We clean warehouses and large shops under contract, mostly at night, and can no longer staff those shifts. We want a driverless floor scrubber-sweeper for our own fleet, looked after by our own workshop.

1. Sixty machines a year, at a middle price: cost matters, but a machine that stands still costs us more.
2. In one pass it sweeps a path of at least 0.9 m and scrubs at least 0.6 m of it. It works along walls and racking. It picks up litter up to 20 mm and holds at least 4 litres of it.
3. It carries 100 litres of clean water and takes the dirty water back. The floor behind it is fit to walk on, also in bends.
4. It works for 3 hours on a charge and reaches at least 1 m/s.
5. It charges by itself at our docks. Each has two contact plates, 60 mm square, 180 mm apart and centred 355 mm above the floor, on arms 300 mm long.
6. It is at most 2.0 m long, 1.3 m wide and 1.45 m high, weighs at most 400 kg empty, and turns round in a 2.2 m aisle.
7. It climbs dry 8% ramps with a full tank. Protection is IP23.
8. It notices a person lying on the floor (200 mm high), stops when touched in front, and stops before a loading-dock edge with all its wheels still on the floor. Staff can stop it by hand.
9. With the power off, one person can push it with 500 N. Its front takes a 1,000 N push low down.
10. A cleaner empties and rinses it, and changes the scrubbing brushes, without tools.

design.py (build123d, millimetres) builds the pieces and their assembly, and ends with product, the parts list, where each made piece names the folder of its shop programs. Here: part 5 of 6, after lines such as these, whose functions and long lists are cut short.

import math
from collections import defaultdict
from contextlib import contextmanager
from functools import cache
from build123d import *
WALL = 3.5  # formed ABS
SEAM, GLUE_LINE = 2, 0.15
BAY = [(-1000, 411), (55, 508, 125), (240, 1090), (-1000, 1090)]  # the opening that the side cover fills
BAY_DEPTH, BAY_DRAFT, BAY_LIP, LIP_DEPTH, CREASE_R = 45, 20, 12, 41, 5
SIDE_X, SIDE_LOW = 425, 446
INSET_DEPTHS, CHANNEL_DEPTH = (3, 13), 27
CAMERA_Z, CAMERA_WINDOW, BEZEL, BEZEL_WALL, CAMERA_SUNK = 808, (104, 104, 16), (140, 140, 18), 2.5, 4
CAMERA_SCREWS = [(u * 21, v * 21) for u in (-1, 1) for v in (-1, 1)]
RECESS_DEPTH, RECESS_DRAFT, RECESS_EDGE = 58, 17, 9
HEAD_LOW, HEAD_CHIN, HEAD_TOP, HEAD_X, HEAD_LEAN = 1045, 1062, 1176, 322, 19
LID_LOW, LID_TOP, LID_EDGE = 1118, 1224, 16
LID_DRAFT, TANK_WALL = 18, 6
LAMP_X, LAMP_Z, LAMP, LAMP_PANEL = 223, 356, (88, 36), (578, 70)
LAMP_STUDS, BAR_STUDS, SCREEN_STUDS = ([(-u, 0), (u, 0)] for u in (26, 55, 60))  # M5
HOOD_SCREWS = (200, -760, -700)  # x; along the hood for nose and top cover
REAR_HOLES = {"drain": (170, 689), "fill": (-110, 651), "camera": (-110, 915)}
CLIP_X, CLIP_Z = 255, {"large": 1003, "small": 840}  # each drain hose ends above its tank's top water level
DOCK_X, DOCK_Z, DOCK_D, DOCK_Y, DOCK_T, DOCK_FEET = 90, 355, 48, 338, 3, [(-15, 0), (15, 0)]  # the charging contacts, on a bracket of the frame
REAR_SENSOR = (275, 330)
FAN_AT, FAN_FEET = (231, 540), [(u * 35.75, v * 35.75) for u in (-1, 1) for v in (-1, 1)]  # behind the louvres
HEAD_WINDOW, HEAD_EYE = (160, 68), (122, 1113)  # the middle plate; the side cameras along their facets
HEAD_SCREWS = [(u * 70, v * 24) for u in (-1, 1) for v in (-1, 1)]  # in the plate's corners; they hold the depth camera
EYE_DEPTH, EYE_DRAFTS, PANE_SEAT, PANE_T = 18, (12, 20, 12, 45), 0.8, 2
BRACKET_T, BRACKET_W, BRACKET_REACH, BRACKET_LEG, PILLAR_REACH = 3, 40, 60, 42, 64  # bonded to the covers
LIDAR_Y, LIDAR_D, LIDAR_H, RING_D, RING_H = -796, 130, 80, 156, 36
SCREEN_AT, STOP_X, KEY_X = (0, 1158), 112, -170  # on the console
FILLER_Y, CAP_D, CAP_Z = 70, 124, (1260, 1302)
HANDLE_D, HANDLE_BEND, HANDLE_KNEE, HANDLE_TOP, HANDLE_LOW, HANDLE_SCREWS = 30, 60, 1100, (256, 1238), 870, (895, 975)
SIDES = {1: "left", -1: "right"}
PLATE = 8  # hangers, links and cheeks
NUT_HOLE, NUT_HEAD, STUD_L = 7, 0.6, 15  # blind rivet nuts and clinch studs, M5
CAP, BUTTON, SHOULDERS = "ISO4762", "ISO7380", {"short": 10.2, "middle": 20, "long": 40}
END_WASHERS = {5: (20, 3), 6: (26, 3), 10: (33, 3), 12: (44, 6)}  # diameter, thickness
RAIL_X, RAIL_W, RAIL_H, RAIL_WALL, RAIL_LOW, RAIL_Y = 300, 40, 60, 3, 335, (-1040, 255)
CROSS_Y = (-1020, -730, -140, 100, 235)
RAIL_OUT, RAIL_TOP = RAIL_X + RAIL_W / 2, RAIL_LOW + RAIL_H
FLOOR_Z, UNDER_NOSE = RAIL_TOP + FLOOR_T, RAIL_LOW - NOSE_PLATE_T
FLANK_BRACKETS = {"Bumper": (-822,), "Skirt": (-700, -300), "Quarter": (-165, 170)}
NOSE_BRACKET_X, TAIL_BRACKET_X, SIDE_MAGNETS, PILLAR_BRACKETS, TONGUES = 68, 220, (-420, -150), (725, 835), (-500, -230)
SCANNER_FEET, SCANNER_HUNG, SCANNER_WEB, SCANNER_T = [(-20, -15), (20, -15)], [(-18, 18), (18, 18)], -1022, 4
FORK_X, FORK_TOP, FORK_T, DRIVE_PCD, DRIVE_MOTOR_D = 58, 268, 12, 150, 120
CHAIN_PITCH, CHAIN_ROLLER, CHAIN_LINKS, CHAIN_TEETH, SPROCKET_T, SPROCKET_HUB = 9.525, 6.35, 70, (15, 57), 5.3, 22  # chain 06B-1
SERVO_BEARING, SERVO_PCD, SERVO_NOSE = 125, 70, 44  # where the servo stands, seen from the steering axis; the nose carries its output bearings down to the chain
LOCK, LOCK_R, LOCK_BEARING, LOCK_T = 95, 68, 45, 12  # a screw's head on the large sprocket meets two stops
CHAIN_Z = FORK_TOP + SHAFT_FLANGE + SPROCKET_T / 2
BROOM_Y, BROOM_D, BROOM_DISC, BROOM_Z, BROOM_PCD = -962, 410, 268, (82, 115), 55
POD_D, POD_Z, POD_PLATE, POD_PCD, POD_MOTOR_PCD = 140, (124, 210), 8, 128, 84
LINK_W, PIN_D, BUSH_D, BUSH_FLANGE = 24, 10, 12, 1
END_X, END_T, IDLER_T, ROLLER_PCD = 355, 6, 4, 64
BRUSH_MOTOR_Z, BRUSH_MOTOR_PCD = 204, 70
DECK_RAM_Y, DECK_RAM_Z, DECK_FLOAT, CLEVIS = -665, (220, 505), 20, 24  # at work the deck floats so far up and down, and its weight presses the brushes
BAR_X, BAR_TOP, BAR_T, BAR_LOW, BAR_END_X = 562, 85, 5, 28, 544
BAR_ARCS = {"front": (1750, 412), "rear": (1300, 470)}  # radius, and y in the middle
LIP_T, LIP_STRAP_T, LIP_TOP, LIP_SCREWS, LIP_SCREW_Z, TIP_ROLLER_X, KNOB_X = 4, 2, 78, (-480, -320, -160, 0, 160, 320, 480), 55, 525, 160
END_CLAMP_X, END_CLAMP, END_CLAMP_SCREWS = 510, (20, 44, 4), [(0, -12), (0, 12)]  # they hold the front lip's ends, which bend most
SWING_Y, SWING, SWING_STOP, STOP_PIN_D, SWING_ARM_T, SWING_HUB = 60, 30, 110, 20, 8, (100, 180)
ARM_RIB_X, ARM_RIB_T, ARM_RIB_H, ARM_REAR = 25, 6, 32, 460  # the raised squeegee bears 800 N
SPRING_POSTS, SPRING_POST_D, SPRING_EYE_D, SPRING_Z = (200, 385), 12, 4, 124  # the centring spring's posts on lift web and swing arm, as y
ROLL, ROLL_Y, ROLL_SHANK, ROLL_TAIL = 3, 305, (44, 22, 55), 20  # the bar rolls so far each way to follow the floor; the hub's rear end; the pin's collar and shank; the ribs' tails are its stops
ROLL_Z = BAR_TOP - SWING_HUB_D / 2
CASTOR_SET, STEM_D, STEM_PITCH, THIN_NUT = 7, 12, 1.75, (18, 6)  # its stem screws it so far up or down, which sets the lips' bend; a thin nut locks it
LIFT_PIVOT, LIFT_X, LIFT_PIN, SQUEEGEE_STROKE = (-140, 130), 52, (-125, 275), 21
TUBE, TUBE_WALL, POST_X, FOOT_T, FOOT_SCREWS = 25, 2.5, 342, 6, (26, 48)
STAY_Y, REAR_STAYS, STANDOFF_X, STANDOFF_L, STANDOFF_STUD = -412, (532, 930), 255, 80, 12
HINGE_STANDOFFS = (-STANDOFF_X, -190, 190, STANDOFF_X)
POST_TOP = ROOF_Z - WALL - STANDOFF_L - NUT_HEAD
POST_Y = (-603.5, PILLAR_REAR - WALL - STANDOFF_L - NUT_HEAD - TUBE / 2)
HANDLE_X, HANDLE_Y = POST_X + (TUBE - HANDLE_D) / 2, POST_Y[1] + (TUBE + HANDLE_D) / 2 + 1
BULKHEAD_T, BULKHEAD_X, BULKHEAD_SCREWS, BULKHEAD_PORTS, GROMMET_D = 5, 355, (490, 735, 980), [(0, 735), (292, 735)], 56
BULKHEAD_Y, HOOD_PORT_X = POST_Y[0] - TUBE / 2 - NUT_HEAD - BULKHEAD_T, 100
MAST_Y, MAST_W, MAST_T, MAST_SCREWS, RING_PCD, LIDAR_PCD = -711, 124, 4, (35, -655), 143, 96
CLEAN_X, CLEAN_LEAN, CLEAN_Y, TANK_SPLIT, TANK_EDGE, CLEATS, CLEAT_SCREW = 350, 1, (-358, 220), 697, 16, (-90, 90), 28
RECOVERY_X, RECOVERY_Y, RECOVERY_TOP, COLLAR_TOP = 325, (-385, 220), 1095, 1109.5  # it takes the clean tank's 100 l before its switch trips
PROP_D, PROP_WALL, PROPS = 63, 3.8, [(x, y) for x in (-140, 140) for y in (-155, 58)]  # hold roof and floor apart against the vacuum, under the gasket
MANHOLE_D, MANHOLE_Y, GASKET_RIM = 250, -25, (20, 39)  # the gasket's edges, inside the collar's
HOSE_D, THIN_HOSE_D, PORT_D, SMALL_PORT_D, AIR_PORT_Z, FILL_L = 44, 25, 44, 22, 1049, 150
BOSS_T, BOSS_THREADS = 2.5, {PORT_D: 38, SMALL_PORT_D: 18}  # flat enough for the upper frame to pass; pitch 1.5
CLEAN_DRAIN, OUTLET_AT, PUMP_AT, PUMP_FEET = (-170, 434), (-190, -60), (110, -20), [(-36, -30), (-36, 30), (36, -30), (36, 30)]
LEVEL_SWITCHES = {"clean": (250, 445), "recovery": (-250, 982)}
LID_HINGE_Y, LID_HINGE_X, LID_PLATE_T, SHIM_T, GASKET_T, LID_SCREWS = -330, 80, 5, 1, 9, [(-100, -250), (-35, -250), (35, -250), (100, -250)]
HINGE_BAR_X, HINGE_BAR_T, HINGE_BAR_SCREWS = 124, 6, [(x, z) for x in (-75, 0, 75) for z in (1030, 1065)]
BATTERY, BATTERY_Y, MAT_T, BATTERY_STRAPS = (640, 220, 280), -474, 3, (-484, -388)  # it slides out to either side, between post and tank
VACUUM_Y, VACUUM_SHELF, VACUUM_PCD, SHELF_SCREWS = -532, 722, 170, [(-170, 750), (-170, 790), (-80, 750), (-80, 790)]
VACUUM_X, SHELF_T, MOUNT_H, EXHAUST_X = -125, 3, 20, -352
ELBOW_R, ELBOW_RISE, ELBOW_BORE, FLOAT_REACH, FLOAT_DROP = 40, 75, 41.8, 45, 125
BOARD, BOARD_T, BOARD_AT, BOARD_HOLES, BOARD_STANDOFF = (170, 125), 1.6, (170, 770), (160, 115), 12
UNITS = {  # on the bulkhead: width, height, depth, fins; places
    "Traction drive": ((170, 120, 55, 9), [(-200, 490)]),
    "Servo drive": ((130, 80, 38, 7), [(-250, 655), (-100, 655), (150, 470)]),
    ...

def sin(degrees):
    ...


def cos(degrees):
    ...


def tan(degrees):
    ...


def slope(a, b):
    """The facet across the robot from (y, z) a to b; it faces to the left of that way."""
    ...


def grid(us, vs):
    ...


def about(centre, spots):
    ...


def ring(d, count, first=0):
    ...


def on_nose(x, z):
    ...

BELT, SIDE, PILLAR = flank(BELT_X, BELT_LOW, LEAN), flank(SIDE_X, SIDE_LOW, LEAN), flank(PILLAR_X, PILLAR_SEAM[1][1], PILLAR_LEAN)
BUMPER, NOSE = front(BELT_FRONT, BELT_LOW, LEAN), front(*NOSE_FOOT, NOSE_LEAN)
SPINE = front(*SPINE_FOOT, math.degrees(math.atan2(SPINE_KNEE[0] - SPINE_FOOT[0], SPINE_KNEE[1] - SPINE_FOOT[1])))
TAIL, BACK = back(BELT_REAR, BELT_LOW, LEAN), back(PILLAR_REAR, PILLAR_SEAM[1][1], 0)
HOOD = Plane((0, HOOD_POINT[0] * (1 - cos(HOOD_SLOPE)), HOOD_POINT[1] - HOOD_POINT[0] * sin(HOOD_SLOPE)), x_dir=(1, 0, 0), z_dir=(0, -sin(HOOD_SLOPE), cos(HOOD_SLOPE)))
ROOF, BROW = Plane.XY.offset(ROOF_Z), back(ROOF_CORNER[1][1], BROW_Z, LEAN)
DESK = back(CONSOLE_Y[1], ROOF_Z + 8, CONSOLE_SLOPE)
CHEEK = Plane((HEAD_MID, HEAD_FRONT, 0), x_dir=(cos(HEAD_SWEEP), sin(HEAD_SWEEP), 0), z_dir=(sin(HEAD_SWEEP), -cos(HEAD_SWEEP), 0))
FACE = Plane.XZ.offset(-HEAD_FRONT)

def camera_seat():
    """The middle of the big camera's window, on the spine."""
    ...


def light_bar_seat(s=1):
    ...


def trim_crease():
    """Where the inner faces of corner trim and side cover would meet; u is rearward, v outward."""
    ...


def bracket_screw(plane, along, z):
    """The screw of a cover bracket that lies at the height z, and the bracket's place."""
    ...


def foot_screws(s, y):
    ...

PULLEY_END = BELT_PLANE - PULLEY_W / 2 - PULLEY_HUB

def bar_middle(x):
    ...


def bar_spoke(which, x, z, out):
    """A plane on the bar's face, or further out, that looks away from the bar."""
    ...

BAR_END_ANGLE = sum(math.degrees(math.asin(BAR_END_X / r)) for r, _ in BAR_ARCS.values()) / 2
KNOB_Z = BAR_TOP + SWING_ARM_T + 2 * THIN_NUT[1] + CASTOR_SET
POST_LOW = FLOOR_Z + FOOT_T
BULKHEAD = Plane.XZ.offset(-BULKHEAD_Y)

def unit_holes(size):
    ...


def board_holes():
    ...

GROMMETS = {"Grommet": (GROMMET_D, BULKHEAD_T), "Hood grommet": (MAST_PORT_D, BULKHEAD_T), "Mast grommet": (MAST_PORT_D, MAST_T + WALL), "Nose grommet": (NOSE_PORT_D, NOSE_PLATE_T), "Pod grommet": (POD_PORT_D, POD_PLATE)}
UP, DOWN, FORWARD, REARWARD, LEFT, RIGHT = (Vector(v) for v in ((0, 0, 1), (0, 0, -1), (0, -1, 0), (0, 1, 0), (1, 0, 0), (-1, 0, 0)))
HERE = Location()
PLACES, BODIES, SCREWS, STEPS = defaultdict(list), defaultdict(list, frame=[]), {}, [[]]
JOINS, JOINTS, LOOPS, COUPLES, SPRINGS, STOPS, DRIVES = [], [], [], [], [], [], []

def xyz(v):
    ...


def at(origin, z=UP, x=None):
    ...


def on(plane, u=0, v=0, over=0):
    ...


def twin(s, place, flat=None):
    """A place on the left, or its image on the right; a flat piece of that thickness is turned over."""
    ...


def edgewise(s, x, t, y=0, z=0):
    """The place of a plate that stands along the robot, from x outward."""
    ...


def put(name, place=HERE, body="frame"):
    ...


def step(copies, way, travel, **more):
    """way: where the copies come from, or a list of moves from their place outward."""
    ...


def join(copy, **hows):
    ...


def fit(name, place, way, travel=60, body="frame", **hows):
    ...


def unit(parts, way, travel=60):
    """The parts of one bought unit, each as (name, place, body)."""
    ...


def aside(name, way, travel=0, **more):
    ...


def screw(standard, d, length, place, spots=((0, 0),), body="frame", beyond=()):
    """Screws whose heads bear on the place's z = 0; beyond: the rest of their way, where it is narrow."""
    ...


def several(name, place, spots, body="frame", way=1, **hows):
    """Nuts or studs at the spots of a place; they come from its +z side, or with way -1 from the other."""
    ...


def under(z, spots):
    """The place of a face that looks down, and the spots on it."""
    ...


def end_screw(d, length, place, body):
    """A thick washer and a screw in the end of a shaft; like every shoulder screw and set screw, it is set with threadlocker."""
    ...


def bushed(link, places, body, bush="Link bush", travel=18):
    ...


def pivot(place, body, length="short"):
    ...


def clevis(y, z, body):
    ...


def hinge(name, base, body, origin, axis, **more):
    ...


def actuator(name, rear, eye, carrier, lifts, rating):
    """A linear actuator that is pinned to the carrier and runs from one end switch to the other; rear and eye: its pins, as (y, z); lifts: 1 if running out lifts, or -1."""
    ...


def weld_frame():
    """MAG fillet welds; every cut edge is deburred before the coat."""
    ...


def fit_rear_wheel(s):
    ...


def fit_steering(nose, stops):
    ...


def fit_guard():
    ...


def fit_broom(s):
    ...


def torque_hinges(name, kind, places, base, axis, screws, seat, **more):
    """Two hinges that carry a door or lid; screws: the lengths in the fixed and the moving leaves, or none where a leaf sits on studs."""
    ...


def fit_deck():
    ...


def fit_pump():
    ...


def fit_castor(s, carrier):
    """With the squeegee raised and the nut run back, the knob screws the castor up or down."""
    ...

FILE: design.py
def fit_squeegee():
    low, high = SWING_HUB
    axis, roll, arm_top = Pos(0, SWING_Y), at((0, ROLL_Y + 2, ROLL_Z), FORWARD), BAR_TOP + SWING_ARM_T
    pins = [at((s * (LIFT_X + PLATE), *LIFT_PIVOT), LEFT * s) for s in SIDES]
    with aside("lift arm", DOWN, 300):
        web = fit("Lift web", Pos(0, 0, low), UP, body="lift arm")
        hub = fit("Swing hub", axis, UP, 100, "lift arm", weld=web)
        fit("Short spring post", Pos(0, SPRING_POSTS[0]), UP, body="lift arm", weld=web)
        for s, pin in zip(SIDES, pins):
            fit("Lift lever", edgewise(s, CLEVIS / 2, PLATE), LEFT * s, 30, "lift arm", weld=[web, hub])
            bushed(fit("Lift bar", edgewise(s, LIFT_X + PLATE + BUSH_FLANGE, PLATE), UP, body="lift arm", weld=web), [pin], "lift arm")
        for z, way in ((low - 2, UP), (high + 2, DOWN)):
            fit("Swing bush", axis * at((0, 0, z), way), -way, 30, "lift arm", press=hub)
        with aside("swing arm", DOWN, 120):
            arm = fit("Swing arm", Pos(0, 0, BAR_TOP), UP, body="swing arm")
            fit("Swing pin", axis, UP, body="swing arm", weld=arm)
            stop = fit("Stop pin", Pos(0, SWING_Y + SWING_STOP), UP, body="swing arm", weld=arm)
            sleeve = fit("Roll hub", roll * Pos(0, 0, 2 - low), DOWN, body="swing arm", weld=arm)
            ribs_ = [fit("Arm rib", edgewise(s, ARM_RIB_X, ARM_RIB_T), LEFT * s, body="swing arm", weld=[arm, sleeve]) for s in SIDES]
            bushed(sleeve, [roll, roll * Pos(0, 0, high - low + 4) * Rot(180, 0, 0)], "swing arm", "Swing bush", 30)
            with aside("bar carrier", REARWARD, 120):
                carrier = fit("Bar carrier", Pos(0, 0, BAR_TOP), UP, body="squeegee")
                fit("Roll pin", roll, DOWN, body="squeegee", weld=carrier)
                fit("Long spring post", Pos(0, SPRING_POSTS[1]), UP, body="squeegee", weld=carrier)
                for s in SIDES:
                    fit_castor(s, carrier)
            end_screw(12, 25, roll * Pos(0, 0, high - low + 4.2), "squeegee")
        end_screw(12, 25, axis * Pos(0, 0, high + 2.2), "swing arm")
        hooks = [[0, y + s * SPRING_POST_D / 2, SPRING_Z] for s, y in zip(SIDES, SPRING_POSTS)]
        SPRINGS.append({"copy": fit("Centring spring", at(hooks[0], REARWARD), UP, body="lift arm"), "from": ["lift arm", hooks[0]], "to": ["squeegee", hooks[1]]})
        actuator("squeegee", (CROSS_Y[3], LIFT_PIN[1]), LIFT_PIN, "lift arm", 1, (2500, 3000, 7))
    for pin in pins:
        pivot(pin, "frame")
    clevis(CROSS_Y[3], LIFT_PIN[1], "frame")
    with aside("bar", DOWN, 100):
        top = fit("Bar top", Pos(0, 0, BAR_TOP - BAR_T), UP, body="squeegee")
        fit("Suction pipe", Pos(*bar_middle(0), BAR_TOP - BAR_T), UP, body="squeegee", weld=top)
        several("Nut M8", *under(BAR_TOP - BAR_T, [bar_middle(s * x) for s in SIDES for x in (KNOB_X, TIP_ROLLER_X)]), "squeegee", weld=top)
        for which in BAR_ARCS:
            fit(f"Bar {which}", HERE, DOWN, body="squeegee", weld=top)  # TIG all along, to be airtight; the bar is straightened afterwards
        end = at((*bar_middle(BAR_END_X), 0), (cos(BAR_END_ANGLE), -sin(BAR_END_ANGLE), 0), (sin(BAR_END_ANGLE), cos(BAR_END_ANGLE), 0)) * Pos(0, 0, -PLATE / 2)
        for s in SIDES:
            fit("Bar end", twin(s, end, PLATE), DOWN, body="squeegee", glue=top)
        for which, way in zip(BAR_ARCS, (FORWARD, REARWARD)):
            fit(f"{which.title()} lip", HERE, way, body="squeegee")
            fit(f"{which.title()} lip strap", HERE, way, body="squeegee")
            for x in LIP_SCREWS:
                screw(BUTTON, 5, 12, bar_spoke(which, x, LIP_SCREW_Z, LIP_T + LIP_STRAP_T).location, body="squeegee")
        for s, side in SIDES.items():
            clamp = bar_spoke("front", s * END_CLAMP_X, LIP_SCREW_Z, LIP_T + LIP_STRAP_T)
            fit("End clamp", clamp.location, clamp.z_dir, 20, "squeegee")
            screw(BUTTON, 5, 16, on(clamp, over=END_CLAMP[2]), END_CLAMP_SCREWS, "squeegee")
            tip = Pos(*bar_middle(s * TIP_ROLLER_X), BAR_TOP)
            fit("Wall roller", tip, UP, body=f"{side} tip roller")
            pivot(tip, "squeegee", "middle")
            hinge(f"{side} tip roller", "squeegee", f"{side} tip roller", tip.position, UP)
    for s in SIDES:
        fit("Star knob", Pos(*bar_middle(s * KNOB_X), arm_top), UP, 30, "squeegee")
    hinge("lift arm", "frame", "lift arm", (0, *LIFT_PIVOT), LEFT)
    hinge("squeegee swing", "lift arm", "swing arm", (0, SWING_Y, low), UP, range=[-SWING, SWING], holds_by="load")  # it trails, and the floor's drag steers it against its spring
    STOPS.extend({"joint": "squeegee swing", "at": end, "between": [stop, web]} for end in (-SWING, SWING))
    hinge("squeegee roll", "swing arm", "squeegee", roll.position, REARWARD, range=[-ROLL, ROLL], holds_by="load", after={"squeegee lift": SQUEEGEE_STROKE})  # lips and castors lay it on the floor
    STOPS.extend({"joint": "squeegee roll", "at": s * ROLL, "between": [carrier, rib]} for s, rib in zip(SIDES, ribs_))


def fit_tanks(floor):
    """The tanks, which are welded and leak-tested on the bench, and the upper frame that is lowered over them."""
    rear = lambda x, z: at((x, CLEAN_Y[1], z), REARWARD, LEFT)
    drain, fill, sump_drain, inlet = (rear(*spot) for spot in (CLEAN_DRAIN, REAR_HOLES["fill"], REAR_HOLES["drain"], (0, AIR_PORT_Z)))
    outlet, wall = at((VACUUM_X, RECOVERY_Y[0], AIR_PORT_Z), FORWARD, LEFT), Plane.XZ.offset(-RECOVERY_Y[0])
    with aside("clean tank", UP, 450):
        clean = fit("Clean tank", HERE, UP, rests=floor)
        fit("Outlet fitting", at((*OUTLET_AT, FLOOR_Z), DOWN), DOWN, weld=clean)
        fit("Tank boss small", drain, REARWARD, weld=clean)
        fit("Tank boss large", fill, REARWARD, weld=clean)
    for s, y in grid(SIDES, CLEATS):
        place = twin(s, Pos(CLEAN_X, y, FLOOR_Z))
        fit("Tank cleat", place, LEFT * s, 100)
        screw(CAP, 6, 10, place * Pos(CLEAT_SCREW, 0, 3))
    with aside("recovery tank", UP, 100):
        recovery = fit("Recovery tank", HERE, UP, rests=clean)
        bosses = [fit("Tank boss large", place, Plane(place).z_dir, weld=recovery) for place in (sump_drain, inlet, outlet)]
        for x, y in PROPS:  # in through the manhole, and hot-gas welded all round at both ends
            fit("Tank prop", Pos(x, y, TANK_SPLIT + TANK_WALL), [Vector(-x, MANHOLE_Y - y), UP * 450], weld=recovery)
        several("Tank rivet nut", wall.location, HINGE_BAR_SCREWS, crimp=recovery)
        bar = fit("Hinge bar", HERE, FORWARD)
        screw(BUTTON, 5, 20, on(wall, over=SHIM_T + HINGE_BAR_T), HINGE_BAR_SCREWS)
    z, half = POST_TOP - TUBE / 2, POST_X - TUBE / 2
    uprights, rails = {}, {}
    with aside("upper frame", UP, 750):
        for s in SIDES:
            posts = uprights[s] = []
            for name, y in zip(("Front post", "Rear post"), POST_Y):
                posts.append(fit(name, Pos(s * POST_X, y, POST_LOW), LEFT * s, **({} if s > 0 or y < 0 else {"weld": stays[1:]})))
                fit("Post foot", twin(s, Pos(POST_X, y, FLOOR_Z)), DOWN, weld=posts[-1])
            rail = rails[s] = fit("Top rail", at((s * POST_X, POST_Y[1] - TUBE / 2, z), FORWARD, LEFT), UP, weld=posts)
            fit("Handle lug", edgewise(s, POST_X + TUBE / 2, FOOT_T), LEFT * s, weld=posts[1])
            if s > 0:
                stays = [fit(name, at((-half, y, z), LEFT, REARWARD), RIGHT, weld=to) for name, y, to in (("Hinge stay", STAY_Y, rail), ("Stay", POST_Y[1], posts[1]))]
                stays += [fit("Stay", at((-half, POST_Y[1], level), LEFT, DOWN), RIGHT, weld=posts[1]) for level in REAR_STAYS]
            else:
                join(rail, weld=stays[0])
        for s in SIDES:
            for post, y, levels in zip(uprights[s], POST_Y, (BULKHEAD_SCREWS, PILLAR_BRACKETS)):
                several("Rivet nut", Plane.XZ.offset(TUBE / 2 - y).location, grid([s * POST_X], levels), crimp=post)
            several("Rivet nut", Pos(0, 0, POST_TOP), [(s * POST_X, SIDE_MAGNETS[1])], crimp=rails[s])
            screw(CAP, 5, 10, Pos(s * POST_X, SIDE_MAGNETS[1], POST_TOP + NUT_HEAD))  # locates the side cover
        pair = (-STANDOFF_X, STANDOFF_X)
        for stay, xs, y in zip(stays, (HINGE_STANDOFFS, pair), (STAY_Y, POST_Y[1])):
            several("Rivet nut", Pos(0, y, POST_TOP), grid(xs, [0]), crimp=stay)
        for stay, level in zip(stays[2:], REAR_STAYS):
            several("Rivet nut", at((0, POST_Y[1] + TUBE / 2, level), REARWARD, LEFT), grid(pair, [0]), crimp=stay)
    screw(CAP, 6, 16, Pos(0, 0, POST_LOW), [p for s in SIDES for y in POST_Y for p in foot_screws(s, y)])
    tails = [fit(name, place, Plane(place).z_dir, 30) for name, place in (("Fill fitting", fill), ("Drain fitting", drain), *grid(["Hose fitting"], (sump_drain, inlet, outlet)))]
    for (x, z), tank in zip(LEVEL_SWITCHES.values(), (clean, recovery)):
        _, seal = unit([(name, rear(x, z), "frame") for name in ("Level switch", "Level switch seal")], REARWARD, 90)
        join(seal, press=tank)
    inside = Pos(0, 0, -30) * Rot(180, 0, 0)
    fit("Debris basket", inlet * inside, [FORWARD * 135, UP * 150], snap=bosses[1])
    float_place = outlet * inside
    cage, _ = unit([("Float cage", float_place, "frame"), ("Float ball", float_place * Pos(0, FLOAT_DROP - 27, FLOAT_REACH), "frame")], [REARWARD * 30, LEFT * -VACUUM_X, REARWARD * 250, UP * 250])
    join(cage, snap=bosses[2])
    return tails[0], rails, bar


def fit_battery(floor):
    """It slides in from the left; for a change, side covers, skirts and the battery's straps come off, and nothing else."""
    mat = fit("Battery mat", Pos(0, BATTERY_Y, FLOOR_Z), LEFT, 800, glue=floor)
    with aside("battery", [UP * 4, LEFT * 800]):
        fit("Battery", Pos(0, BATTERY_Y, FLOOR_Z + MAT_T), UP, rests=mat)
        for y in BATTERY_STRAPS:
            fit("Battery strap", Pos(0, y, FLOOR_Z), UP, 300)
    for s in SIDES:
        screw(CAP, 6, 10, Pos(0, 0, FLOOR_Z + 2), grid([s * (BATTERY[0] / 2 + 20)], BATTERY_STRAPS), beyond=[LEFT * s * 300])

def fit_bulkhead():
    with aside("bulkhead", UP, 750):
        wall = fit("Bulkhead", HERE, UP)
        for spot in BULKHEAD_PORTS:
            fit("Grommet", on(BULKHEAD, *spot), FORWARD, 20, snap=wall)
        several("Hood grommet", on(HOOD, over=-WALL), grid((HOOD_PORT_X, -HOOD_PORT_X), HOOD_SCREWS[2:]), snap=wall)
        for name, (size, spots) in UNITS.items():
            for spot in spots:
                fit(name, on(BULKHEAD, *spot), FORWARD, 20)
                screw(CAP, 4, 10, on(BULKHEAD, *spot, 4), unit_holes(size))
        for spot in about(BOARD_AT, board_holes()):
            fit("Board standoff", on(BULKHEAD, *spot), FORWARD, 20)
        fit("Power board", on(BULKHEAD, *BOARD_AT, BOARD_STANDOFF), FORWARD, 20)
        screw(CAP, 3, 6, on(BULKHEAD, *BOARD_AT, BOARD_STANDOFF + BOARD_T), board_holes())
        with aside("shelf", REARWARD, 60):
            tray = fit("Vacuum shelf", HERE, REARWARD)
            several("Clinch nut M6", *under(VACUUM_SHELF, about((VACUUM_X, VACUUM_Y), ring(VACUUM_PCD, 3, 90))), press=tray)
        screw(CAP, 5, 8, on(BULKHEAD, over=-BULKHEAD_T - SHELF_T) * Rot(0, 180, 0), [(-x, z) for x, z in SHELF_SCREWS])
        shelf, feet = Pos(VACUUM_X, VACUUM_Y, VACUUM_SHELF + SHELF_T), ring(VACUUM_PCD, 3, 90)
        for spot in feet:
            fit("Rubber mount", shelf * Pos(*spot), UP)
        blower = fit("Vacuum motor", shelf * Pos(0, 0, MOUNT_H), UP)
        screw(CAP, 6, 12, shelf * Pos(0, 0, MOUNT_H + 4), feet)
        fit("Silencer", shelf * at((-80, 0, MOUNT_H + 125), RIGHT), RIGHT, press=blower)
    screw(BUTTON, 5, 16, BULKHEAD.location, grid((POST_X, -POST_X), BULKHEAD_SCREWS))


def bonded_bracket(s, plane, along, z, cover):
    """Bonds a bracket to the cover, and gives the place of its screw."""
    spot, place = bracket_screw(plane, along, z)
    fit("Cover bracket", twin(s, place.location), -Plane(twin(s, place.location)).x_dir, 30, glue=cover)
    return twin(s, Pos(spot))


def fit_studded(name, place, spots, wall=WALL):
    """A bought unit whose studs pass through a cover, with lock nuts behind."""
    fit(name, place, Plane(place).z_dir, 30)
    several("Lock nut M5", place * Pos(0, 0, -wall) * Rot(180, 0, 0), spots)


def fit_camera(seat, wall):
    """From behind its wall, with four screws from the front."""
    fit("Camera", seat, -Plane(seat).z_dir, 60)
    screw(BUTTON, 3, 8, seat * Pos(0, 0, wall), CAMERA_SCREWS)


def fit_belt():
    """Bumper, skirts, quarters and pillars."""
    with aside("bumper", FORWARD, 400):
        bumper = fit("Bumper", HERE, UP)
        spots = []
        for s, side in SIDES.items():
            joiner = fit(f"Bumper joiner {side}", HERE, REARWARD + DOWN, 30, glue=bumper)
            corner = fit(f"Bumper corner {side}", HERE, UP, 160, glue=joiner)
            spots += [bonded_bracket(s, BELT, y, FLOOR_Z, corner) for y in FLANK_BRACKETS["Bumper"]]
            bonded_bracket(s, BUMPER, NOSE_BRACKET_X, RAIL_TOP + NUT_HEAD, bumper)
            fit_studded("Head lamp", on(BUMPER, s * LAMP_X, LAMP_Z, GLUE_LINE), LAMP_STUDS, WALL + GLUE_LINE)
        fit("Lamp panel", on(BUMPER, 0, LAMP_Z, GLUE_LINE), FORWARD, glue=bumper)
        fit("Bumper strip", HERE, FORWARD, glue=[bumper, *[f"Bumper corner {side}-1" for side in SIDES.values()]])
    screw(BUTTON, 5, 16, Pos(0, CROSS_Y[0], RAIL_TOP + NUT_HEAD + BRACKET_T), grid((NOSE_BRACKET_X, -NOSE_BRACKET_X), [0]))
    for name, (s, side) in grid(("Skirt", "Quarter"), SIDES.items()):
        with aside(f"{side} {name.lower()}", LEFT * s, 200):
            cover = fit(f"{name} {side}", HERE, UP)
            spots += [bonded_bracket(s, BELT, y, FLOOR_Z, cover) for y in FLANK_BRACKETS[name]]
    for s in SIDES:
        place = at((s * DOCK_X, DOCK_Y, DOCK_Z), REARWARD, LEFT)
        fit("Dock contact", place, REARWARD)
        screw(CAP, 5, 10, place * Pos(0, 0, -DOCK_T) * Rot(180, 0, 0), DOCK_FEET, beyond=[DOWN * 100, REARWARD * 400])
    with aside("rear skirt", REARWARD, 150):
        skirt = fit("Rear skirt", HERE, UP)
        spots += [bonded_bracket(s, TAIL, TAIL_BRACKET_X, FLOOR_Z, skirt) for s in SIDES]
        for s in SIDES:
            place = on(TAIL, s * REAR_SENSOR[0], REAR_SENSOR[1], GLUE_LINE)
            fit("Rear sensor", place, TAIL.z_dir)
            fit("Panel nut", place * Pos(0, 0, -WALL - GLUE_LINE - 6), -TAIL.z_dir)
    for spot in spots:
        screw(BUTTON, 5, 8, spot)
    for s, side in SIDES.items():
        spots = [Vector(POST_X, POST_Y[1] - TUBE / 2 - NUT_HEAD - BRACKET_T, z) for z in PILLAR_BRACKETS]
        with aside(f"{side} pillar", LEFT * s, 200):
            pillar = fit(f"Pillar {side}", HERE, UP)
            for spot in spots:
                root = PILLAR.offset(-WALL).intersect(Axis(spot, PILLAR.z_dir))
                fit("Pillar bracket", twin(s, at(root, REARWARD, PILLAR.z_dir)), RIGHT * s, glue=pillar)
        for spot in spots:
            screw(BUTTON, 5, 16, twin(s, at(spot, FORWARD)), beyond=[FORWARD * 300, LEFT * s * 200])


def fit_nose():
    inward, seat = -NOSE.z_dir, camera_seat()
    with aside("nose", [SPINE.y_dir * 25, FORWARD * 500]):
        nose = fit("Nose", SPINE.location, UP)
        for s, side in SIDES.items():
            fan = twin(s, on(NOSE, *on_nose(*FAN_AT), -WALL - RECESS_DEPTH))
            with aside(f"{side} liner", inward, 150):
                liner = fit(f"Liner {side}", HERE, UP, glue=nose)
                fit("Fan", fan * Pos(0, 0, -WALL) * Rot(180, 0, 0), inward)
                step([put("Tapping screw", fan * Pos(u, v)) for u, v in FAN_FEET], -inward, 20)
                fit(f"Louvre {side}", HERE, -inward, 120, glue=liner)
            fit_studded("Light bar", light_bar_seat(s).location, BAR_STUDS, 2 * WALL)
        with aside("bezel", seat.z_dir, 60):
            fit("Camera bezel", seat.location, seat.z_dir, glue=nose)
            fit_camera(on(seat, over=-CAMERA_SUNK), BEZEL_WALL)
    screw(BUTTON, 5, 10, HOOD.location, [(s * HOOD_SCREWS[0], HOOD_SCREWS[1]) for s in SIDES])


def fit_side(s, rail):
    """It is hooked behind the skirt and swung shut on two magnets, so plug, fuses and drives are reached with no tool."""
    side, out, sill = SIDES[s], LEFT * s, [Vector(s * SIDE_X, y, z + BAY_LIP) for y, z, *_ in BAY[:2]]
    with aside(f"{side} side", [UP * 25, out * 200], turn={"at": xyz(sill[0]), "axis": xyz((sill[1] - sill[0]).normalized()), "angle": s * 9}):
        cover = fit(f"Side cover {side}", HERE, UP)
        trim = fit(f"Corner trim {side}", HERE, out)
        for plane in trim_crease():
            fit("Trim joiner", twin(s, plane.location, 0), -out, 120, glue=[cover, trim])
        for y in SIDE_MAGNETS:
            place = twin(s, Pos(POST_X + TUBE / 2, y, POST_TOP))
            holder = fit("Magnet block", place, -out, glue=cover)  # bonded with the cover in place, which sets the seams
            fit("Pot magnet", place * at((0, 0, -TUBE / 2), LEFT), -out, glue=holder, magnet=rail)
        for y in TONGUES:
            edge = Axis((0, y, 0), UP).intersect(slope(BAY[0], BAY[1][:2])).Z + BAY_LIP + SEAM
            fit("Tongue", twin(s, on(SIDE, y, edge, -CHANNEL_DEPTH - WALL - BRACKET_T), BRACKET_T), -out, glue=cover)
        fit("Side light", twin(s, on(SIDE, over=-INSET_DEPTHS[1]), 5), out, glue=cover)


def hose_clip(size):
    """The places of a drain hose's clip and of its cap."""
    plane, s, hose = (BROW, 1, HOSE_D) if size == "large" else (BACK.offset(GLUE_LINE), -1, THIN_HOSE_D)
    clip = on(plane, -s * CLIP_X, CLIP_Z[size])
    return clip, clip * Pos(0, 0, hose / 2 + 11) * Rot(-90, 0, 0)


def fit_hose_clip(size, cover):
    clip, cap = hose_clip(size)
    fit(f"Hose cap {size}", cap, Plane(cap).z_dir, clamp=fit(f"Hose clip {size}", clip, REARWARD, glue=cover))


def fit_top():
    fore, rear = grid(HINGE_STANDOFFS, [STAY_Y]), grid((STANDOFF_X, -STANDOFF_X), POST_Y[1:])
    several("Cover standoff", Pos(0, 0, POST_TOP + NUT_HEAD), fore + rear)
    with aside("top cover", UP, 200):
        cover = fit("Top cover", HERE, UP)
        fit_hose_clip("large", cover)
        with aside("console", UP, 100):
            fit("Console", HERE, UP, glue=cover)
            fit_studded("Touch screen", on(DESK, *SCREEN_AT), SCREEN_STUDS)
            for name, x in (("Stop button", STOP_X), ("Stop button", -STOP_X), ("Key switch", KEY_X)):
                place = on(DESK, -x, SCREEN_AT[1])
                head = fit(name, place, DESK.z_dir)
                fit("Panel nut", place * Pos(0, 0, -WALL - 6), [DESK.z_dir * -16, DOWN * 80])
                fit("Contact block", place, [DESK.z_dir * -6, DOWN * 80], clamp=head)
    screw(BUTTON, 5, 10, ROOF.location, fore + rear)
    screw(BUTTON, 5, 10, HOOD.location, [(s * HOOD_SCREWS[0], HOOD_SCREWS[2]) for s in SIDES])
    with aside("handle", UP, 300):
        fit("Handle", HERE, UP)
        for s in SIDES:
            fit("Handle core", Pos(s * HANDLE_X, HANDLE_Y), DOWN, 150)
    for s in SIDES:
        screw(BUTTON, 6, 40, twin(s, at((HANDLE_X - HANDLE_D / 2, HANDLE_Y, 0), RIGHT, UP)), grid(HANDLE_SCREWS, [0]), beyond=[REARWARD * 45, DOWN * 30, REARWARD * 150])
    return cover


def fit_head(cover):
    mast = fit("Mast", HERE, UP, 100)
    screw(BUTTON, 5, 10, on(HOOD, over=MAST_T - WALL), [(s * MAST_SCREWS[0], MAST_SCREWS[1]) for s in SIDES])
    with aside("visor", FORWARD, 300):
        visor = fit("Visor", HERE, UP)
        fit("Depth camera", on(FACE, 0, HEAD_EYE[1], -WALL), REARWARD, 200)
        screw(BUTTON, 3, 8, on(FACE, 0, HEAD_EYE[1]), HEAD_SCREWS)
        for s in SIDES:
            fit("Head pane", twin(s, on(CHEEK, over=-PANE_SEAT), PANE_T), Plane(twin(s, CHEEK.location)).z_dir, glue=visor)
            fit_camera(twin(s, on(CHEEK, *HEAD_EYE, -EYE_DEPTH - WALL)), WALL)
    fit("Head fairing", HERE, [HOOD.y_dir * 20, UP * 200], glue=cover)
    base = Pos(0, LIDAR_Y, HEAD_TOP)
    fit("Mast grommet", base, UP, 20, snap=mast)
    with aside("lidar", UP, 60):
        fit("Lidar ring", base, UP)
        unit([("Lidar", base * Pos(0, 0, RING_H), "frame"), ("Lidar window", base * Pos(0, 0, RING_H), "frame")], UP)
        screw(CAP, 4, 12, base * at((0, 0, RING_H - 6), DOWN, LEFT), ring(LIDAR_PCD, 4, 45))
    screw(CAP, 4, 45, base * Pos(0, 0, RING_H), ring(RING_PCD, 4, 45))


def fit_lid(bar):
    with aside("lid", UP, 150):
        lid = fit("Tank lid", HERE, UP, body="lid")
        fit("Lid gasket", Pos(0, 0, LID_LOW - GASKET_T), DOWN, body="lid", press=lid)
        several("Tank rivet nut", *under(LID_LOW, LID_SCREWS), "lid", crimp=lid)
        fit("Lid plate", Pos(0, 0, LID_LOW - SHIM_T - LID_PLATE_T), DOWN, body="lid")
        screw(BUTTON, 5, 20, *under(LID_LOW - SHIM_T - LID_PLATE_T, LID_SCREWS), "lid")
        neck, _ = unit([(name, Pos(0, FILLER_Y, LID_TOP), "lid") for name in ("Filler neck", "Filler cap")], UP, 130)
        join(neck, weld=lid)
    places = [Pos(s * LID_HINGE_X, LID_HINGE_Y, LID_LOW) * Rot(0, 0, 90) for s in SIDES]
    for place in places:
        fit("Hinge shim", place * Pos(0, 0, -SHIM_T), UP, body="lid")
    torque_hinges("lid", "Hinge", places, "frame", LEFT, (10, 10), bar)


def fit_rear_cover(fill):
    spots = grid((STANDOFF_X, -STANDOFF_X), REAR_STAYS)
    for spot in spots:
        fit("Cover standoff", on(BACK, *spot, -WALL - STANDOFF_L), REARWARD, 100)
    with aside("rear cover", REARWARD, 150):
        cover = fit("Rear cover", HERE, UP)
        x, z = REAR_HOLES["camera"]
        fit_camera(on(BACK, -x, z, -WALL), WALL + GLUE_LINE)
        fit_hose_clip("small", cover)
    screw(BUTTON, 5, 10, on(BACK, over=0.06), spots)  # this flat sheet thins less than the other covers, and stands that much proud
    x, z = REAR_HOLES["fill"]
    elbow = fit("Filler elbow", Pos(x, CLEAN_Y[1] + FILL_L, z), REARWARD, press=fill)
    fit("Vented bung", Pos(x, CLEAN_Y[1] + FILL_L + ELBOW_R, z + ELBOW_RISE), UP, 30, press=elbow)


def assemble():
    floor, nose, stops = weld_frame()
    wheels = [fit_steering(nose, stops), *[fit_rear_wheel(s) for s in SIDES]]
    for s in SIDES:
        fit_broom(s)
    fit_guard()
    fit_deck()
    fit_pump()
    fit_squeegee()
    fill, rails, bar = fit_tanks(floor)
    fit_bulkhead()
    fit_battery(floor)
    fit_belt()
    fit_nose()
    cover = fit_top()
    fit_head(cover)
    fit_lid(bar)
    fit_rear_cover(fill)
    for s, rail in rails.items():
        fit_side(s, rail)
    return wheels


def copies(name, piece):
    return [place * piece for place in PLACES[name]]


# ---------------------------------------------------------------- pieces
STEEL, STAINLESS, ALUMINIUM, ALUMINIUM_SHEET = "mild steel S235", "stainless steel 304", "aluminium 6061-T6", "aluminium 5052-H32"
BLACK, GREY, DARK, PALE, ZINC = "#17191b paint", "#7d8386 plastic", "#3f4346 plastic", "#a3aaad plastic", "zinc steel"
BLACK_PLASTIC, BLADE_RED = "#131517 plastic", "#7c3f37 rubber"


def handed(*names):
    return [f"{name} {side}" for name in names for side in SIDES.values()]


MADE = [  # material, finish, pieces
    (STEEL, BLACK, ["Frame rail", "Front member", "Cross member", "Nose plate", "Floor plate", "Axle plate", "Broom hanger", "Deck hanger", "Actuator cheek", "Lift hanger", "Hanger gusset", "Anchor lug", "Fender",
                    "Front post", "Rear post", "Post foot", "Top rail", "Stay", "Hinge stay", "Handle lug", "Guard", "Broom post", "Pod lid", "Deck link",
                    "Lift web", "Lift bar", "Lift lever", "Swing hub", "Short spring post", "Mast", "Steering stop", "Dock bracket", "Scanner bracket", "Pod hub", "Pod stop pin", "Pod spring post"]),
    ("structural steel S355", BLACK, ["Fork", "Broom link", "Broom arm", *handed("Broom carrier")]),
    (STEEL, "#3a3e41 paint", ["Handle", "Pod base"]),
    (STEEL, ZINC, ["Head tube", "Guard post", "Wheel spacer", "Battery strap", "Tank cleat", "Vacuum shelf"]),
    ("steel C45", ZINC, ["Stub axle", "Steering shaft"]),
    (STAINLESS, BLACK, ["Flap strap", "Front lip strap", "Rear lip strap", "Swing arm", "Swing pin", "Stop pin", "Bar top", "Bar front", "Bar rear", "Suction pipe",
                        "Deck housing", "Drive plate", "Hopper ledge", "Motor plate", "Deck bracket", "Deck lug", "Spray bar", "Spray inlet", "Deck door", "Deflector", "Arm rib", "Long spring post",
                        "Bar carrier", "Roll hub", "Roll pin", "Latch keeper"]),
    (STAINLESS, STAINLESS, ["Roller shaft", "Bearing spacer", "Pulley spacer", "Idler pin", "Idler plate", "Hopper", "Hopper end", "Hopper grip", "Blade strap", "Lid plate", "Hinge shim", "Lift cam",
                            "Pulley shield", "Centring spring", "Pod spring", "End clamp"]),
    (ALUMINIUM, "#55595c paint", ["Pod tube", "Lidar ring"]),
    (ALUMINIUM, "aluminium", ["Bearing housing", "Broom hub", "Drive dog", "Idler hub", "Handle core", "Encoder cap"]),
    (ALUMINIUM_SHEET, "aluminium", ["Bulkhead", "Hinge bar", "Cover bracket", "Pillar bracket", "Trim joiner", "Tongue"]),
    ("acetal (POM)", "#8f9597 plastic", ["Wall roller", "Cam strap"]),
    ("rubber NR", BLADE_RED, ["Side blade", "Front lip", "Rear lip", "Bar end"]),
    ("rubber EPDM", "black rubber", ["Front flap", "Battery mat"]),
    ("foam", "black rubber", ["Lid gasket"]),
    ("ABS", GREY, ["Bumper", "Rear skirt", "Top cover", "Rear cover", "Head fairing", "Rub bar", *handed("Bumper corner", "Skirt", "Quarter", "Pillar")]),
    ("ABS", DARK, ["Nose", "Console", "Lamp panel", *handed("Side cover")]),
    ("ABS", "#d3d6d9 paint", handed("Corner trim")),
    ("ABS", "#16306e plastic", handed("Liner")),
    ("acrylic", BLACK_PLASTIC, ["Head pane"]),
    ("HDPE", PALE, ["Clean tank", "Recovery tank", "Tank prop", "Tank lid"]),
    ("ABS", "#55595c plastic", ["Visor"]),
    ("ABS", "#2c3a5e plastic", handed("Louvre")),
    ("ABS", BLACK_PLASTIC, ["Camera bezel", "Belt guard", *handed("Chain guard")]),
    ("TPE", BLACK_PLASTIC, ["Hub cap"]),
    ("PA12", "#8f9597 plastic", ["Magnet block", *handed("Bumper joiner")]),
    ("FR4", "green plastic", ["Power board"]),
]


def thread(d, start, end, spots=((0, 0),), male=False, pitch=None):
    pitch = pitch or {3: 0.5, 4: 0.7, 5: 0.8, 6: 1, 8: 1.25, 10: 1.5, 12: 1.75}[d]
    return [{"male": male, "d": d, "pitch": pitch, "from": [*spot, start], "to": [*spot, end]} for spot in spots]


def sold(name, material, finish, **parts):
    """A bought unit; each part by its name, with its grams, or with grams and threads."""
    entries = {}
    for part, data in parts.items():
        grams, threads = data if isinstance(data, tuple) else (data, None)
        entries[part.replace("_", " ")] = {"bought": name, "material": material, "finish": finish, "grams": grams, **({"threads": threads} if threads else {})}
    return entries


def bought_pieces():
    servo_end, pulley_end = CHAIN_Z - SPROCKET_HUB - RAIL_LOW + 0.3, PULLEY_END + END_X + 0.3
    broom_end, shoulder = BROOM_Z[0] + 8.3 - POD_Z[0] - POD_PLATE, thread(8, 0, -13, male=True)
    wheel, drive_unit = "wheel 300 x 80, polyurethane on aluminium, for bearings 6205", "wheel hub motor 24 V 850 W with planetary gearbox 30:1, spring brake, encoder and tyre 250 x 90"
    broom, roller, lidar = "conical side broom 410, polypropylene", "cylindrical brush 130 x 690, polypropylene, driven from either end", "lidar 16 lines, 12 V 10 W"
    level, barrel = "float switch 24 V, fitted from outside in a compression seal", thread(22, -2, -16, male=True, pitch=1.5)
    castor, cage, cap_thread = "swivel castor 50, stainless, with threaded stem M12", "float shut-off 40, elbow", (CAP_Z[0] - LID_TOP, CAP_Z[1] - LID_TOP - 8)
    studs = lambda spots: thread(5, 0, -STUD_L, spots, male=True)
    tails, sockets = ({seat: thread(d, BOSS_T, end, male=male, pitch=1.5) for seat, d in BOSS_THREADS.items()} for end, male in ((-12, True), (-14, False)))
    pieces = {name: {"bought": standard} for name, standard in {**SCREWS, "Lock nut M5": "ISO7040 M5", "Lock nut M8": "ISO7040 M8", "Nut M8": "ISO4032 M8", "Thin nut M12": "ISO4035 M12", "Clinch nut M5": "CLINCH M5", "Clinch nut M6": "CLINCH M6",
                                                                "Clinch stud": f"STUD M5x{STUD_L}", "Tapping screw": "TAPPING 4.8x13", "Cam set screw": "ISO4026 M4x20", "Encoder magnet": "MAGNET 8x3"}.items()}
    for entries in [
        sold(wheel, "aluminium A356", BLACK, Rear_wheel=2500), sold(wheel, "TPU", "#63686b plastic", Rear_tyre=2800),
        sold(drive_unit, "aluminium A356", BLACK, Wheel_drive=(11500, thread(8, FORK_X, 43, ring(DRIVE_PCD, 6))), Wheel_drive_hub=4500), sold(drive_unit, "TPU", "#44484b plastic", Drive_tyre=2200),
        sold("servo motor 24 V 200 W with encoder and planetary gearbox 50:1, long-nosed for 3200 N on a pinion", "steel C45", BLACK, Steering_servo=(3000, thread(6, 0, 14, ring(SERVO_PCD, 4, 45))), Steering_servo_shaft=(270, thread(6, servo_end, servo_end + 18))),
        sold("ball bearing 6205-2RS, sealed", "bearing steel 100Cr6", "steel", Bearing_6205_inner=40, Bearing_6205_outer=90),
        sold("ball bearing 6202-2RS, sealed, stainless", "stainless steel 420", "steel", Bearing_6202_inner=14, Bearing_6202_outer=31),
        sold("taper roller bearing 32008", "bearing steel 100Cr6", "steel", Taper_cup=90, Taper_cone=180),
        sold("shaft seal 50 x 68 x 8", "rubber NBR", "black rubber", Shaft_seal=20),
        sold("self-locking shaft nut M40 x 1.5", "steel C45", "steel", Shaft_nut=(85, thread(40, 0, 9, pitch=1.5))),
        sold("absolute magnetic encoder 12 V, CAN", ALUMINIUM, BLACK, Steering_encoder=70),
        sold("plate sprocket 06B-1, 57 teeth, bored and tapped", "steel C45", "steel", Large_sprocket=(840, thread(8, SPROCKET_T / 2, -SPROCKET_T / 2, ring(2 * LOCK_R, 1, LOCK_BEARING)))),
        sold("sprocket 06B-1, 15 teeth, bore 20 with keyway", "steel C45", "steel", Small_sprocket=135),
        sold("roller chain 06B-1, 70 links", "steel C45", "blackened steel", Steering_chain=275),
        sold("safety laser scanner 24 V 4 W", "PC", BLACK_PLASTIC, Safety_scanner=(200, thread(5, 0, -8, SCANNER_FEET))),
        sold("pressure-sensitive safety bumper pad 540 x 110 x 12, 24 V, two channels", "rubber EPDM", "#1b1e20 rubber", Bumper_pad=450),
        sold("pressure-sensitive safety strip 1110 x 32 x 12, shaped to the bumper, 24 V, two channels", "rubber EPDM", "#1b1e20 rubber", Bumper_strip=290),
        sold("time-of-flight cliff sensor 24 V 1 W, range 1 m, safety output", "PC", BLACK_PLASTIC, Cliff_sensor=30),
        sold("passive sensor splitter 24 V, four ways", "PA6", "#c9ced1 plastic", Sensor_splitter=15),
        sold("ultrasonic safety sensor M22, 24 V 1 W", "PBT-GF30", BLACK_PLASTIC, Rear_sensor=(30, thread(22, -2, -16, male=True, pitch=1.5))),
        sold("worm gear motor 24 V 25 W, 15 rpm, self-locking, with end switches", "zinc", "zinc steel", Lift_motor=480, Lift_motor_shaft=20),
        sold("flat gear motor 24 V 90 W, planetary 30:1, IP67", ALUMINIUM, BLACK, Broom_motor=(2000, thread(5, 0, 10, ring(POD_MOTOR_PCD, 4, 45))), Broom_motor_shaft=(105, thread(6, broom_end, broom_end + 18))),
        sold(broom, "PP", "#63686b plastic", Broom_disc=900), sold(broom, "PP", "#3b3e40 plastic", Broom_bristles=550),
        sold("brushless motor 24 V 600 W, 2550 rpm, IP65", ALUMINIUM, BLACK, Brush_motor=(4300, thread(5, 0, 12, ring(BRUSH_MOTOR_PCD, 4, 45))), Brush_motor_shaft=(80, thread(5, pulley_end, pulley_end + 18))),
        sold("timing pulley HTD 5M, 48 teeth, bore 15 with keyway", ALUMINIUM, "aluminium", Roller_pulley=250),
        sold("timing pulley HTD 5M, 18 teeth, bore 12 with keyway", ALUMINIUM, "aluminium", Motor_pulley=30),
        sold("timing belt HTD 550-5M-15", "rubber CR", "black rubber", Brush_belt=35),
        sold(roller, "PP", BLACK_PLASTIC, Roller_core=700), sold(roller, "PP", "#d9d9d2 plastic", Roller_bristles=850),
        sold("parallel key 5 x 5 x 20", STAINLESS, "steel", Shaft_key=4),
        sold("linear actuator 24 V 60 W, 1500 N, stroke 100, self-locking lead screw, with end switches", ALUMINIUM, "aluminium", Actuator_case=1100, Actuator_rod=250),
        sold("linear actuator 24 V 60 W, 2500 N, holds 5000 N, stroke 25, self-locking lead screw, with end switches", ALUMINIUM, "aluminium", Short_actuator_case=1050, Short_actuator_rod=260),
        sold("flanged bush 10 x 12 x 10, PTFE on bronze", "phosphor bronze", "bronze", Link_bush=4),
        sold("flanged bush 16 x 20 x 16, solid bronze", "phosphor bronze", "bronze", Arm_bush=18),
        sold("shoulder screw 16 x 16, M12, ISO 7379", "alloy steel 42CrMo4", "blackened steel", Arm_pivot=(76, thread(12, 0, -18, male=True))),
        sold("shoulder screw 16 x 40, M12, ISO 7379", "alloy steel 42CrMo4", "blackened steel", Pod_pivot=(114, thread(12, 0, -18, male=True))),
        sold("blind rivet nut M5 with reduced head, steel, as set", STEEL, ZINC, Rivet_nut=(1.6, thread(5, -4.3, -9.8))),
        sold("long sealed blind rivet nut M5 with flat head, stainless, as set", STAINLESS, "steel", Tank_rivet_nut=(2.2, thread(5, -7, -12.5))),
        sold("rubber-lined P-clip 16, for M5", STEEL, ZINC, Cable_clip=8.5),
        sold("neodymium pot magnet 16 x 4.5, 95 N", STEEL, ZINC, Pot_magnet=7),
        sold("flanged plastic bush 30 x 34 x 22", "acetal (POM)", BLACK_PLASTIC, Swing_bush=8),
        *[sold(f"shoulder screw 10 x {length:.0f}, M8, ISO 7379", "alloy steel 42CrMo4", "blackened steel", **{f"Shoulder_screw_{name}": (15 + length * 0.6, shoulder)}) for name, length in SHOULDERS.items()],
        *[sold(f"thick washer {d * 1.06:.1f} x {outer} x {t}", STAINLESS, "steel", **{f"End_washer_M{d}": round(outer ** 2 * t / 180)}) for d, (outer, t) in END_WASHERS.items()],
        sold("torque hinge 80, 5 N m, with stop at 90 degrees", "zinc", "#4a4e51 paint", Hinge_fixed_leaf=110, Hinge_moving_leaf=90),
        sold("torque hinge 80, 1.5 N m, with stop at 90 degrees", "zinc", "#4a4e51 paint", Door_hinge_fixed_leaf=110, Door_hinge_moving_leaf=90),
        sold("knurled thumb screw M6 x 12, DIN 464", STAINLESS, "blackened steel", Thumb_screw=(29, thread(6, 0, -12, male=True))),
        sold("star knob 50, M8 x 20", "PA6", BLACK_PLASTIC, Star_knob=(47, thread(8, 0, -20, male=True))),
        sold("star knob 50, tapped M12", "PA6", BLACK_PLASTIC, Castor_knob=(40, thread(STEM_D, 0, 20))),
        sold("spring latch M10 with bevelled pin 6 and knob, 15 N", STAINLESS, "blackened steel", Latch_body=(18, thread(10, END_T, 0, male=True)), Latch_pin=16),
        sold(castor, STAINLESS, STAINLESS, Castor_stem=(100, thread(STEM_D, BAR_TOP - CASTOR_SET, KNOB_Z + 19, male=True)), Castor_fork=85), sold(castor, "TPU", "#63686b plastic", Castor_wheel=45),
        sold("weld-in tube plug 12", STAINLESS, BLACK, Tube_plug=9),
        sold("line strainer 80 mesh with shut-off cock, hose 13", STAINLESS, "#6d7275 paint", Strainer=650),
        sold("solenoid valve 24 V 8 W, hose 13 to 8, normally shut", "PA6", BLACK_PLASTIC, Water_valve=210),
        sold("diaphragm pump 24 V 35 W, 4 l/min, with pressure switch, hose 13", "PP", BLACK_PLASTIC, Solution_pump=750),
        sold("spin-weld hose fitting 13", "HDPE", PALE, Outlet_fitting=15), sold("hose tail 19, M18 x 1.5, with seal", "PP", PALE, Drain_fitting=(10, tails[SMALL_PORT_D])),
        sold("hose tail 38, M38 x 1.5, with seal", "PP", PALE, Hose_fitting=(20, tails[PORT_D])), sold("filling pipe 44, M38 x 1.5, with seal", "PP", PALE, Fill_fitting=(105, tails[PORT_D])),
        sold("spin-weld boss M38 x 1.5", "HDPE", PALE, Tank_boss_large=(17, sockets[PORT_D])), sold("spin-weld boss M18 x 1.5", "HDPE", PALE, Tank_boss_small=(7, sockets[SMALL_PORT_D])),
        sold(level, "PP", PALE, Level_switch=25), sold(level, "rubber EPDM", "black rubber", Level_switch_seal=4),
        sold("hose elbow 44, 90 degrees", "rubber EPDM", "black rubber", Filler_elbow=110), sold("vented bung 44", "PP", BLACK_PLASTIC, Vented_bung=20),
        sold("debris basket 40", "PP", BLACK_PLASTIC, Debris_basket=60), sold(cage, "PP", BLACK_PLASTIC, Float_cage=45, Float_ball=12),
        sold("filler neck 80 with sealed screw cap", "HDPE", "#55595c plastic", Filler_neck=(150, thread(92, *cap_thread, male=True, pitch=4)), Filler_cap=(120, thread(92, *cap_thread, pitch=4))),
        *[sold(f"{what} {hose}", "ABS", BLACK_PLASTIC, **{f"Hose_{part}_{size}": hose}) for part, what in (("cap", "hose cuff with sealed screw cap"), ("clip", "hose clip")) for size, hose in (("large", HOSE_D), ("small", THIN_HOSE_D))],
        sold("battery LiFePO4 25.6 V 300 Ah with protection board and thermistors", STEEL, "#22262b paint", Battery=65000),
        sold("bypass vacuum motor 24 V 500 W, two stages", ALUMINIUM, "aluminium", Vacuum_motor=2600),
        sold("exhaust silencer 38", "foam", "black rubber", Silencer=25),
        sold("rubber mount 20 x 20, M6", "rubber NR", "black rubber", Rubber_mount=(18, thread(6, MOUNT_H, MOUNT_H - 10) + thread(6, 0, -8, male=True))),
        sold("traction drive 24 V 120 A, CAN, with brake output and safe torque off", ALUMINIUM, "aluminium", Traction_drive=1200),
        sold("servo drive 24 V 30 A, 70 A peak, CAN", ALUMINIUM, BLACK, Servo_drive=450),
        sold("navigation computer 12 V 45 W", ALUMINIUM, "aluminium", Navigation_computer=1400),
        sold("safety controller 24 V 3 W", "PC", "#d9b21c plastic", Safety_controller=350),
        sold("DC converter 24 to 12 V 120 W, with remote enable and fused outputs", ALUMINIUM, "aluminium", Converter=300),
        sold("fuse box, nine ways on two bars, with return bar", "PA6", BLACK_PLASTIC, Fuse_box=450),
        sold("contactor 24 V 200 A, with mirror contact", "PA6", BLACK_PLASTIC, Contactor=450),
        sold("contactor 24 V 200 A, with mirror contact and switched precharge resistor", "PA6", BLACK_PLASTIC, Precharge_contactor=520),
        sold("lamp driver 12 V, six fused channels, CAN", "PA6", BLACK_PLASTIC, Lamp_driver=70),
        sold("fuse holder with fuse 150 A", "PA6", BLACK_PLASTIC, Fuse_holder=150),
        sold("service plug 175 A", "PC", "#b02a20 plastic", Service_plug=200),
        sold("hexagon standoff M3 x 12, male and female", "brass C360", "brass", Board_standoff=(3, thread(3, BOARD_STANDOFF, BOARD_STANDOFF - 7.8) + thread(3, 0, -4.8, male=True))),
        sold("hexagon standoff M5 x 80, male and female", STEEL, ZINC, Cover_standoff=(52, thread(5, STANDOFF_L, STANDOFF_L - 13) + thread(5, 0, -STANDOFF_STUD, male=True))),
        *[sold(f"rubber grommet {d} x {d - 8}, {t:g} mm panel", "rubber EPDM", "black rubber", **{name: d // 7}) for name, (d, t) in GROMMETS.items()],
        sold("fan 80 x 25, 12 V 2 W, with finger guard", "PBT-GF30", BLACK_PLASTIC, Fan=80),
        sold("oval LED lamp 12 V 3 W", "PC", "#f4fbff plastic", Head_lamp=(24, studs(LAMP_STUDS))),
        sold("LED light bar 12 V 2 W", "PC", "#7fd2ff plastic", Light_bar=(29, studs(BAR_STUDS))),
        sold("LED strip in a PVC sleeve, 12 V 5 W", "PVC", "#35e6d2 plastic", Side_light=50),
        sold("wide-angle camera 5 V 1.5 W, USB", ALUMINIUM, BLACK, Camera=(110, thread(3, 0, -8, CAMERA_SCREWS))),
        sold("depth camera 5 V 3 W, USB", ALUMINIUM, "#3a3e41 paint", Depth_camera=(160, thread(3, 0, -4, HEAD_SCREWS))),
        sold(lidar, ALUMINIUM, "#7d8386 paint", Lidar=(900, thread(4, 0, 10, ring(LIDAR_PCD, 4, 45)))), sold(lidar, "PC", "#060708 plastic", Lidar_window=90),
        sold("touch screen 12 V 4 W", "glass", BLACK_PLASTIC, Touch_screen=(154, studs(SCREEN_STUDS))),
        sold("emergency stop button 22, twist release", "PA6", "#c0281e plastic", Stop_button=(30, barrel)),
        sold("panel key switch 22 mm, 2 positions, maintained", "PA6", BLACK_PLASTIC, Key_switch=(36, barrel)),
        sold("panel nut M22 x 1.5", "PA6", BLACK_PLASTIC, Panel_nut=(3, thread(22, 0, 6, pitch=1.5))),
        sold("clamp-on carrier 22 mm with two contact blocks, 24 V 6 A", "PA6", "#8f9597 plastic", Contact_block=30),
        sold("sprung charging contact 30 V 100 A", "PA6", "copper", Dock_contact=(130, thread(5, 0, 10, DOCK_FEET))),
    ]:
        pieces.update(entries)
    pieces["Brush belt"]["flexible"] = True
    return pieces


def made_pieces():
    return {name: {"folder": name.lower().replace(" ", "_"), "material": material, "finish": finish} for material, finish, names in MADE for name in names}


# ---------------------------------------------------------------- cables and hoses
# The ties that hold the looms to the frame, and the clip on each hose's end, aren't drawn
PLUG_Y, LOOM_Y = BULKHEAD_Y - 16, BULKHEAD_Y - 95  # the units' plugs; the plane before them in which the looms are laid
OUTPUTS = ["deck", "squeegee", "left cam", "right cam", "left broom", "right broom", "pump", "valve", "vacuum"]  # along the power board's lower edge
OUTPUT_PITCH, OUTPUT_DROP = 14.5, 53.5
AISLE_Y, LANE_X = RECOVERY_Y[0] - 45, 268  # between the recovery tank and the blower; under the floor, beside the left rail
RED, WIRE, HOSE = "#b02a20 rubber", "black rubber", "#2b2e30 rubber"


def cable(d, *way, finish=WIRE):
    """A cable along corners, which are rounded; a name among them says on which body the next ones lie."""
    body, corners = "frame", []
    for item in way:
        if isinstance(item, str):
            body = item
        else:
            corners.append((body, Vector(item)))
    legs = [b - a for (_, a), (_, b) in zip(corners, corners[1:])]
    wanted = [0, *[4.5 * d * tan(a.get_angle(b) / 2) for a, b in zip(legs, legs[1:])], 0]
    room = [min(1, leg.length / (a + b or 1)) for leg, a, b in zip(legs, wanted, wanted[1:])]
    through = [(*corners[0], legs[0])]
    for k, (body, corner) in enumerate(corners[1:-1]):
        back = wanted[k + 1] * min(room[k:k + 2])
        through += [(body, corner - legs[k].normalized() * back, legs[k]), (body, corner + legs[k + 1].normalized() * back, legs[k + 1])]
    through.append((*corners[-1], legs[-1]))
    through = [stop for k, stop in enumerate(through) if k == 0 or (stop[1] - through[k - 1][1]).length > 1]
    return {"d": d, "finish": finish, "through": [[body, [round(c, 1) for c in point], [round(c, 3) for c in heading.normalized()]] for body, point, heading in through]}


def from_plug(name, u, k=0, drop=30, out=LOOM_Y):
    """Out of a unit's plug, down, and forward into the loom."""
    (_, height, *_), spots = UNITS[name]
    x, z = spots[k][0] + u, spots[k][1] - height / 2 - 10
    return [(x, PLUG_Y, z), (x, PLUG_Y, z - drop), (x, out, z - drop)]


def to_plug(*args, **more):
    return from_plug(*args, **more)[::-1]


def from_board(u, v, out=LOOM_Y):
    return [(BOARD_AT[0] + u, y, BOARD_AT[1] + v) for y in (BULKHEAD_Y - BOARD_STANDOFF - BOARD_T, out)]


def from_output(name, out=LOOM_Y):
    return from_board((OUTPUTS.index(name) - 4.5) * OUTPUT_PITCH, -OUTPUT_DROP, out)


def port(k, u, v, out=LOOM_Y):
    """Forward through a grommet."""
    x, z = BULKHEAD_PORTS[k]
    return [(x + u, BULKHEAD_Y + 70, z + v), (x + u, out, z + v)]

def behind(plane, u, v, *depths, s=1):
    return [twin(s, on(plane, u, v, -depth)).position for depth in depths]


def power_cables():
    """Single cores of 35 mm2 (13 across) from the battery and of 16 mm2 (10) for charging and traction; otherwise two cores of 6 (13), 4 (11) or 1.5 mm2 (7) from the fuse box."""
    x, y, z = (90, 190), BATTERY_Y - 50, FLOOR_Z + MAT_T + BATTERY[2] + 16
    dock = lambda s, low: [(s * DOCK_X, DOCK_Y - 12, DOCK_Z), (s * DOCK_X, 285, DOCK_Z), (s * DOCK_X + 60, 280, low), (LANE_X - 30, 270, low), (LANE_X, 130, low), (LANE_X, -700, low), *to_plug("Contactor", 6 * s - 15, 2, drop=32, out=-700)]
    branches = [(13, "Servo drive", 0, 42), (13, "Servo drive", 1, 42), (11, "Servo drive", 2, 34), (11, "Contactor", 1, 34), (7, "Converter", 0, 22), (5, "Safety controller", 0, 20)]
    return [
        cable(13, (x[1], y, z), (x[1], y, 748), *port(1, 0, 13, -740), *to_plug("Fuse holder", -15, drop=45, out=-740), finish=RED),
        cable(13, (x[0], y, z), (x[0], y, 745), *port(1, 0, -13), *to_plug("Service plug", 20, drop=42)),
        cable(13, *from_plug("Fuse holder", 15, drop=55)[:2], (258, PLUG_Y, 528), to_plug("Service plug", -20)[-1], finish=RED),
        cable(13, *from_plug("Service plug", -9, drop=39, out=-720), *to_plug("Contactor", 20, drop=42, out=-720), finish=RED),
        cable(13, *from_plug("Contactor", -20, drop=42, out=-735), *to_plug("Precharge contactor", 20, drop=42, out=-735), finish=RED),
        cable(13, *from_plug("Precharge contactor", -20, drop=42, out=-745), *to_plug("Fuse box", 22, drop=42, out=-745), finish=RED),
        cable(10, *from_plug("Service plug", -9, drop=32, out=-750), *to_plug("Fuse box", 15, drop=35, out=-750), finish=RED),
        cable(13, *from_plug("Service plug", 9, drop=39, out=-765), *to_plug("Fuse box", 8, drop=42, out=-765)),
        *[cable(d, *from_plug("Fuse box", 2 * n - 23, drop=max(40, drop), out=PLUG_Y - 6 * max(d, 10)), *to_plug(name, 20, k, drop=drop, out=PLUG_Y - 6 * max(d, 10))) for n, (d, name, k, drop) in enumerate(branches)],
        *[cable(10, *from_plug("Fuse box", u - 25, drop=34, out=-702), *to_plug(name, u, k, drop=34, out=-702), finish=finish) for name, k in (("Traction drive", 0), ("Contactor", 2)) for u, finish in ((20, RED), (9, WIRE))],
        cable(11, *from_plug("Fuse box", -7, drop=34, out=-705), *from_board(-66, 45.5, -705)[::-1]),
        cable(7, *from_plug("Converter", 10, drop=22, out=-690), *to_plug("Navigation computer", -22, out=-690)),
        cable(5, *from_plug("Converter", 14, drop=20, out=-680), *to_plug("Lamp driver", 22, drop=20, out=-680)),
        cable(10, *dock(1, 328), finish=RED),
        cable(10, *dock(-1, 316)),
    ]
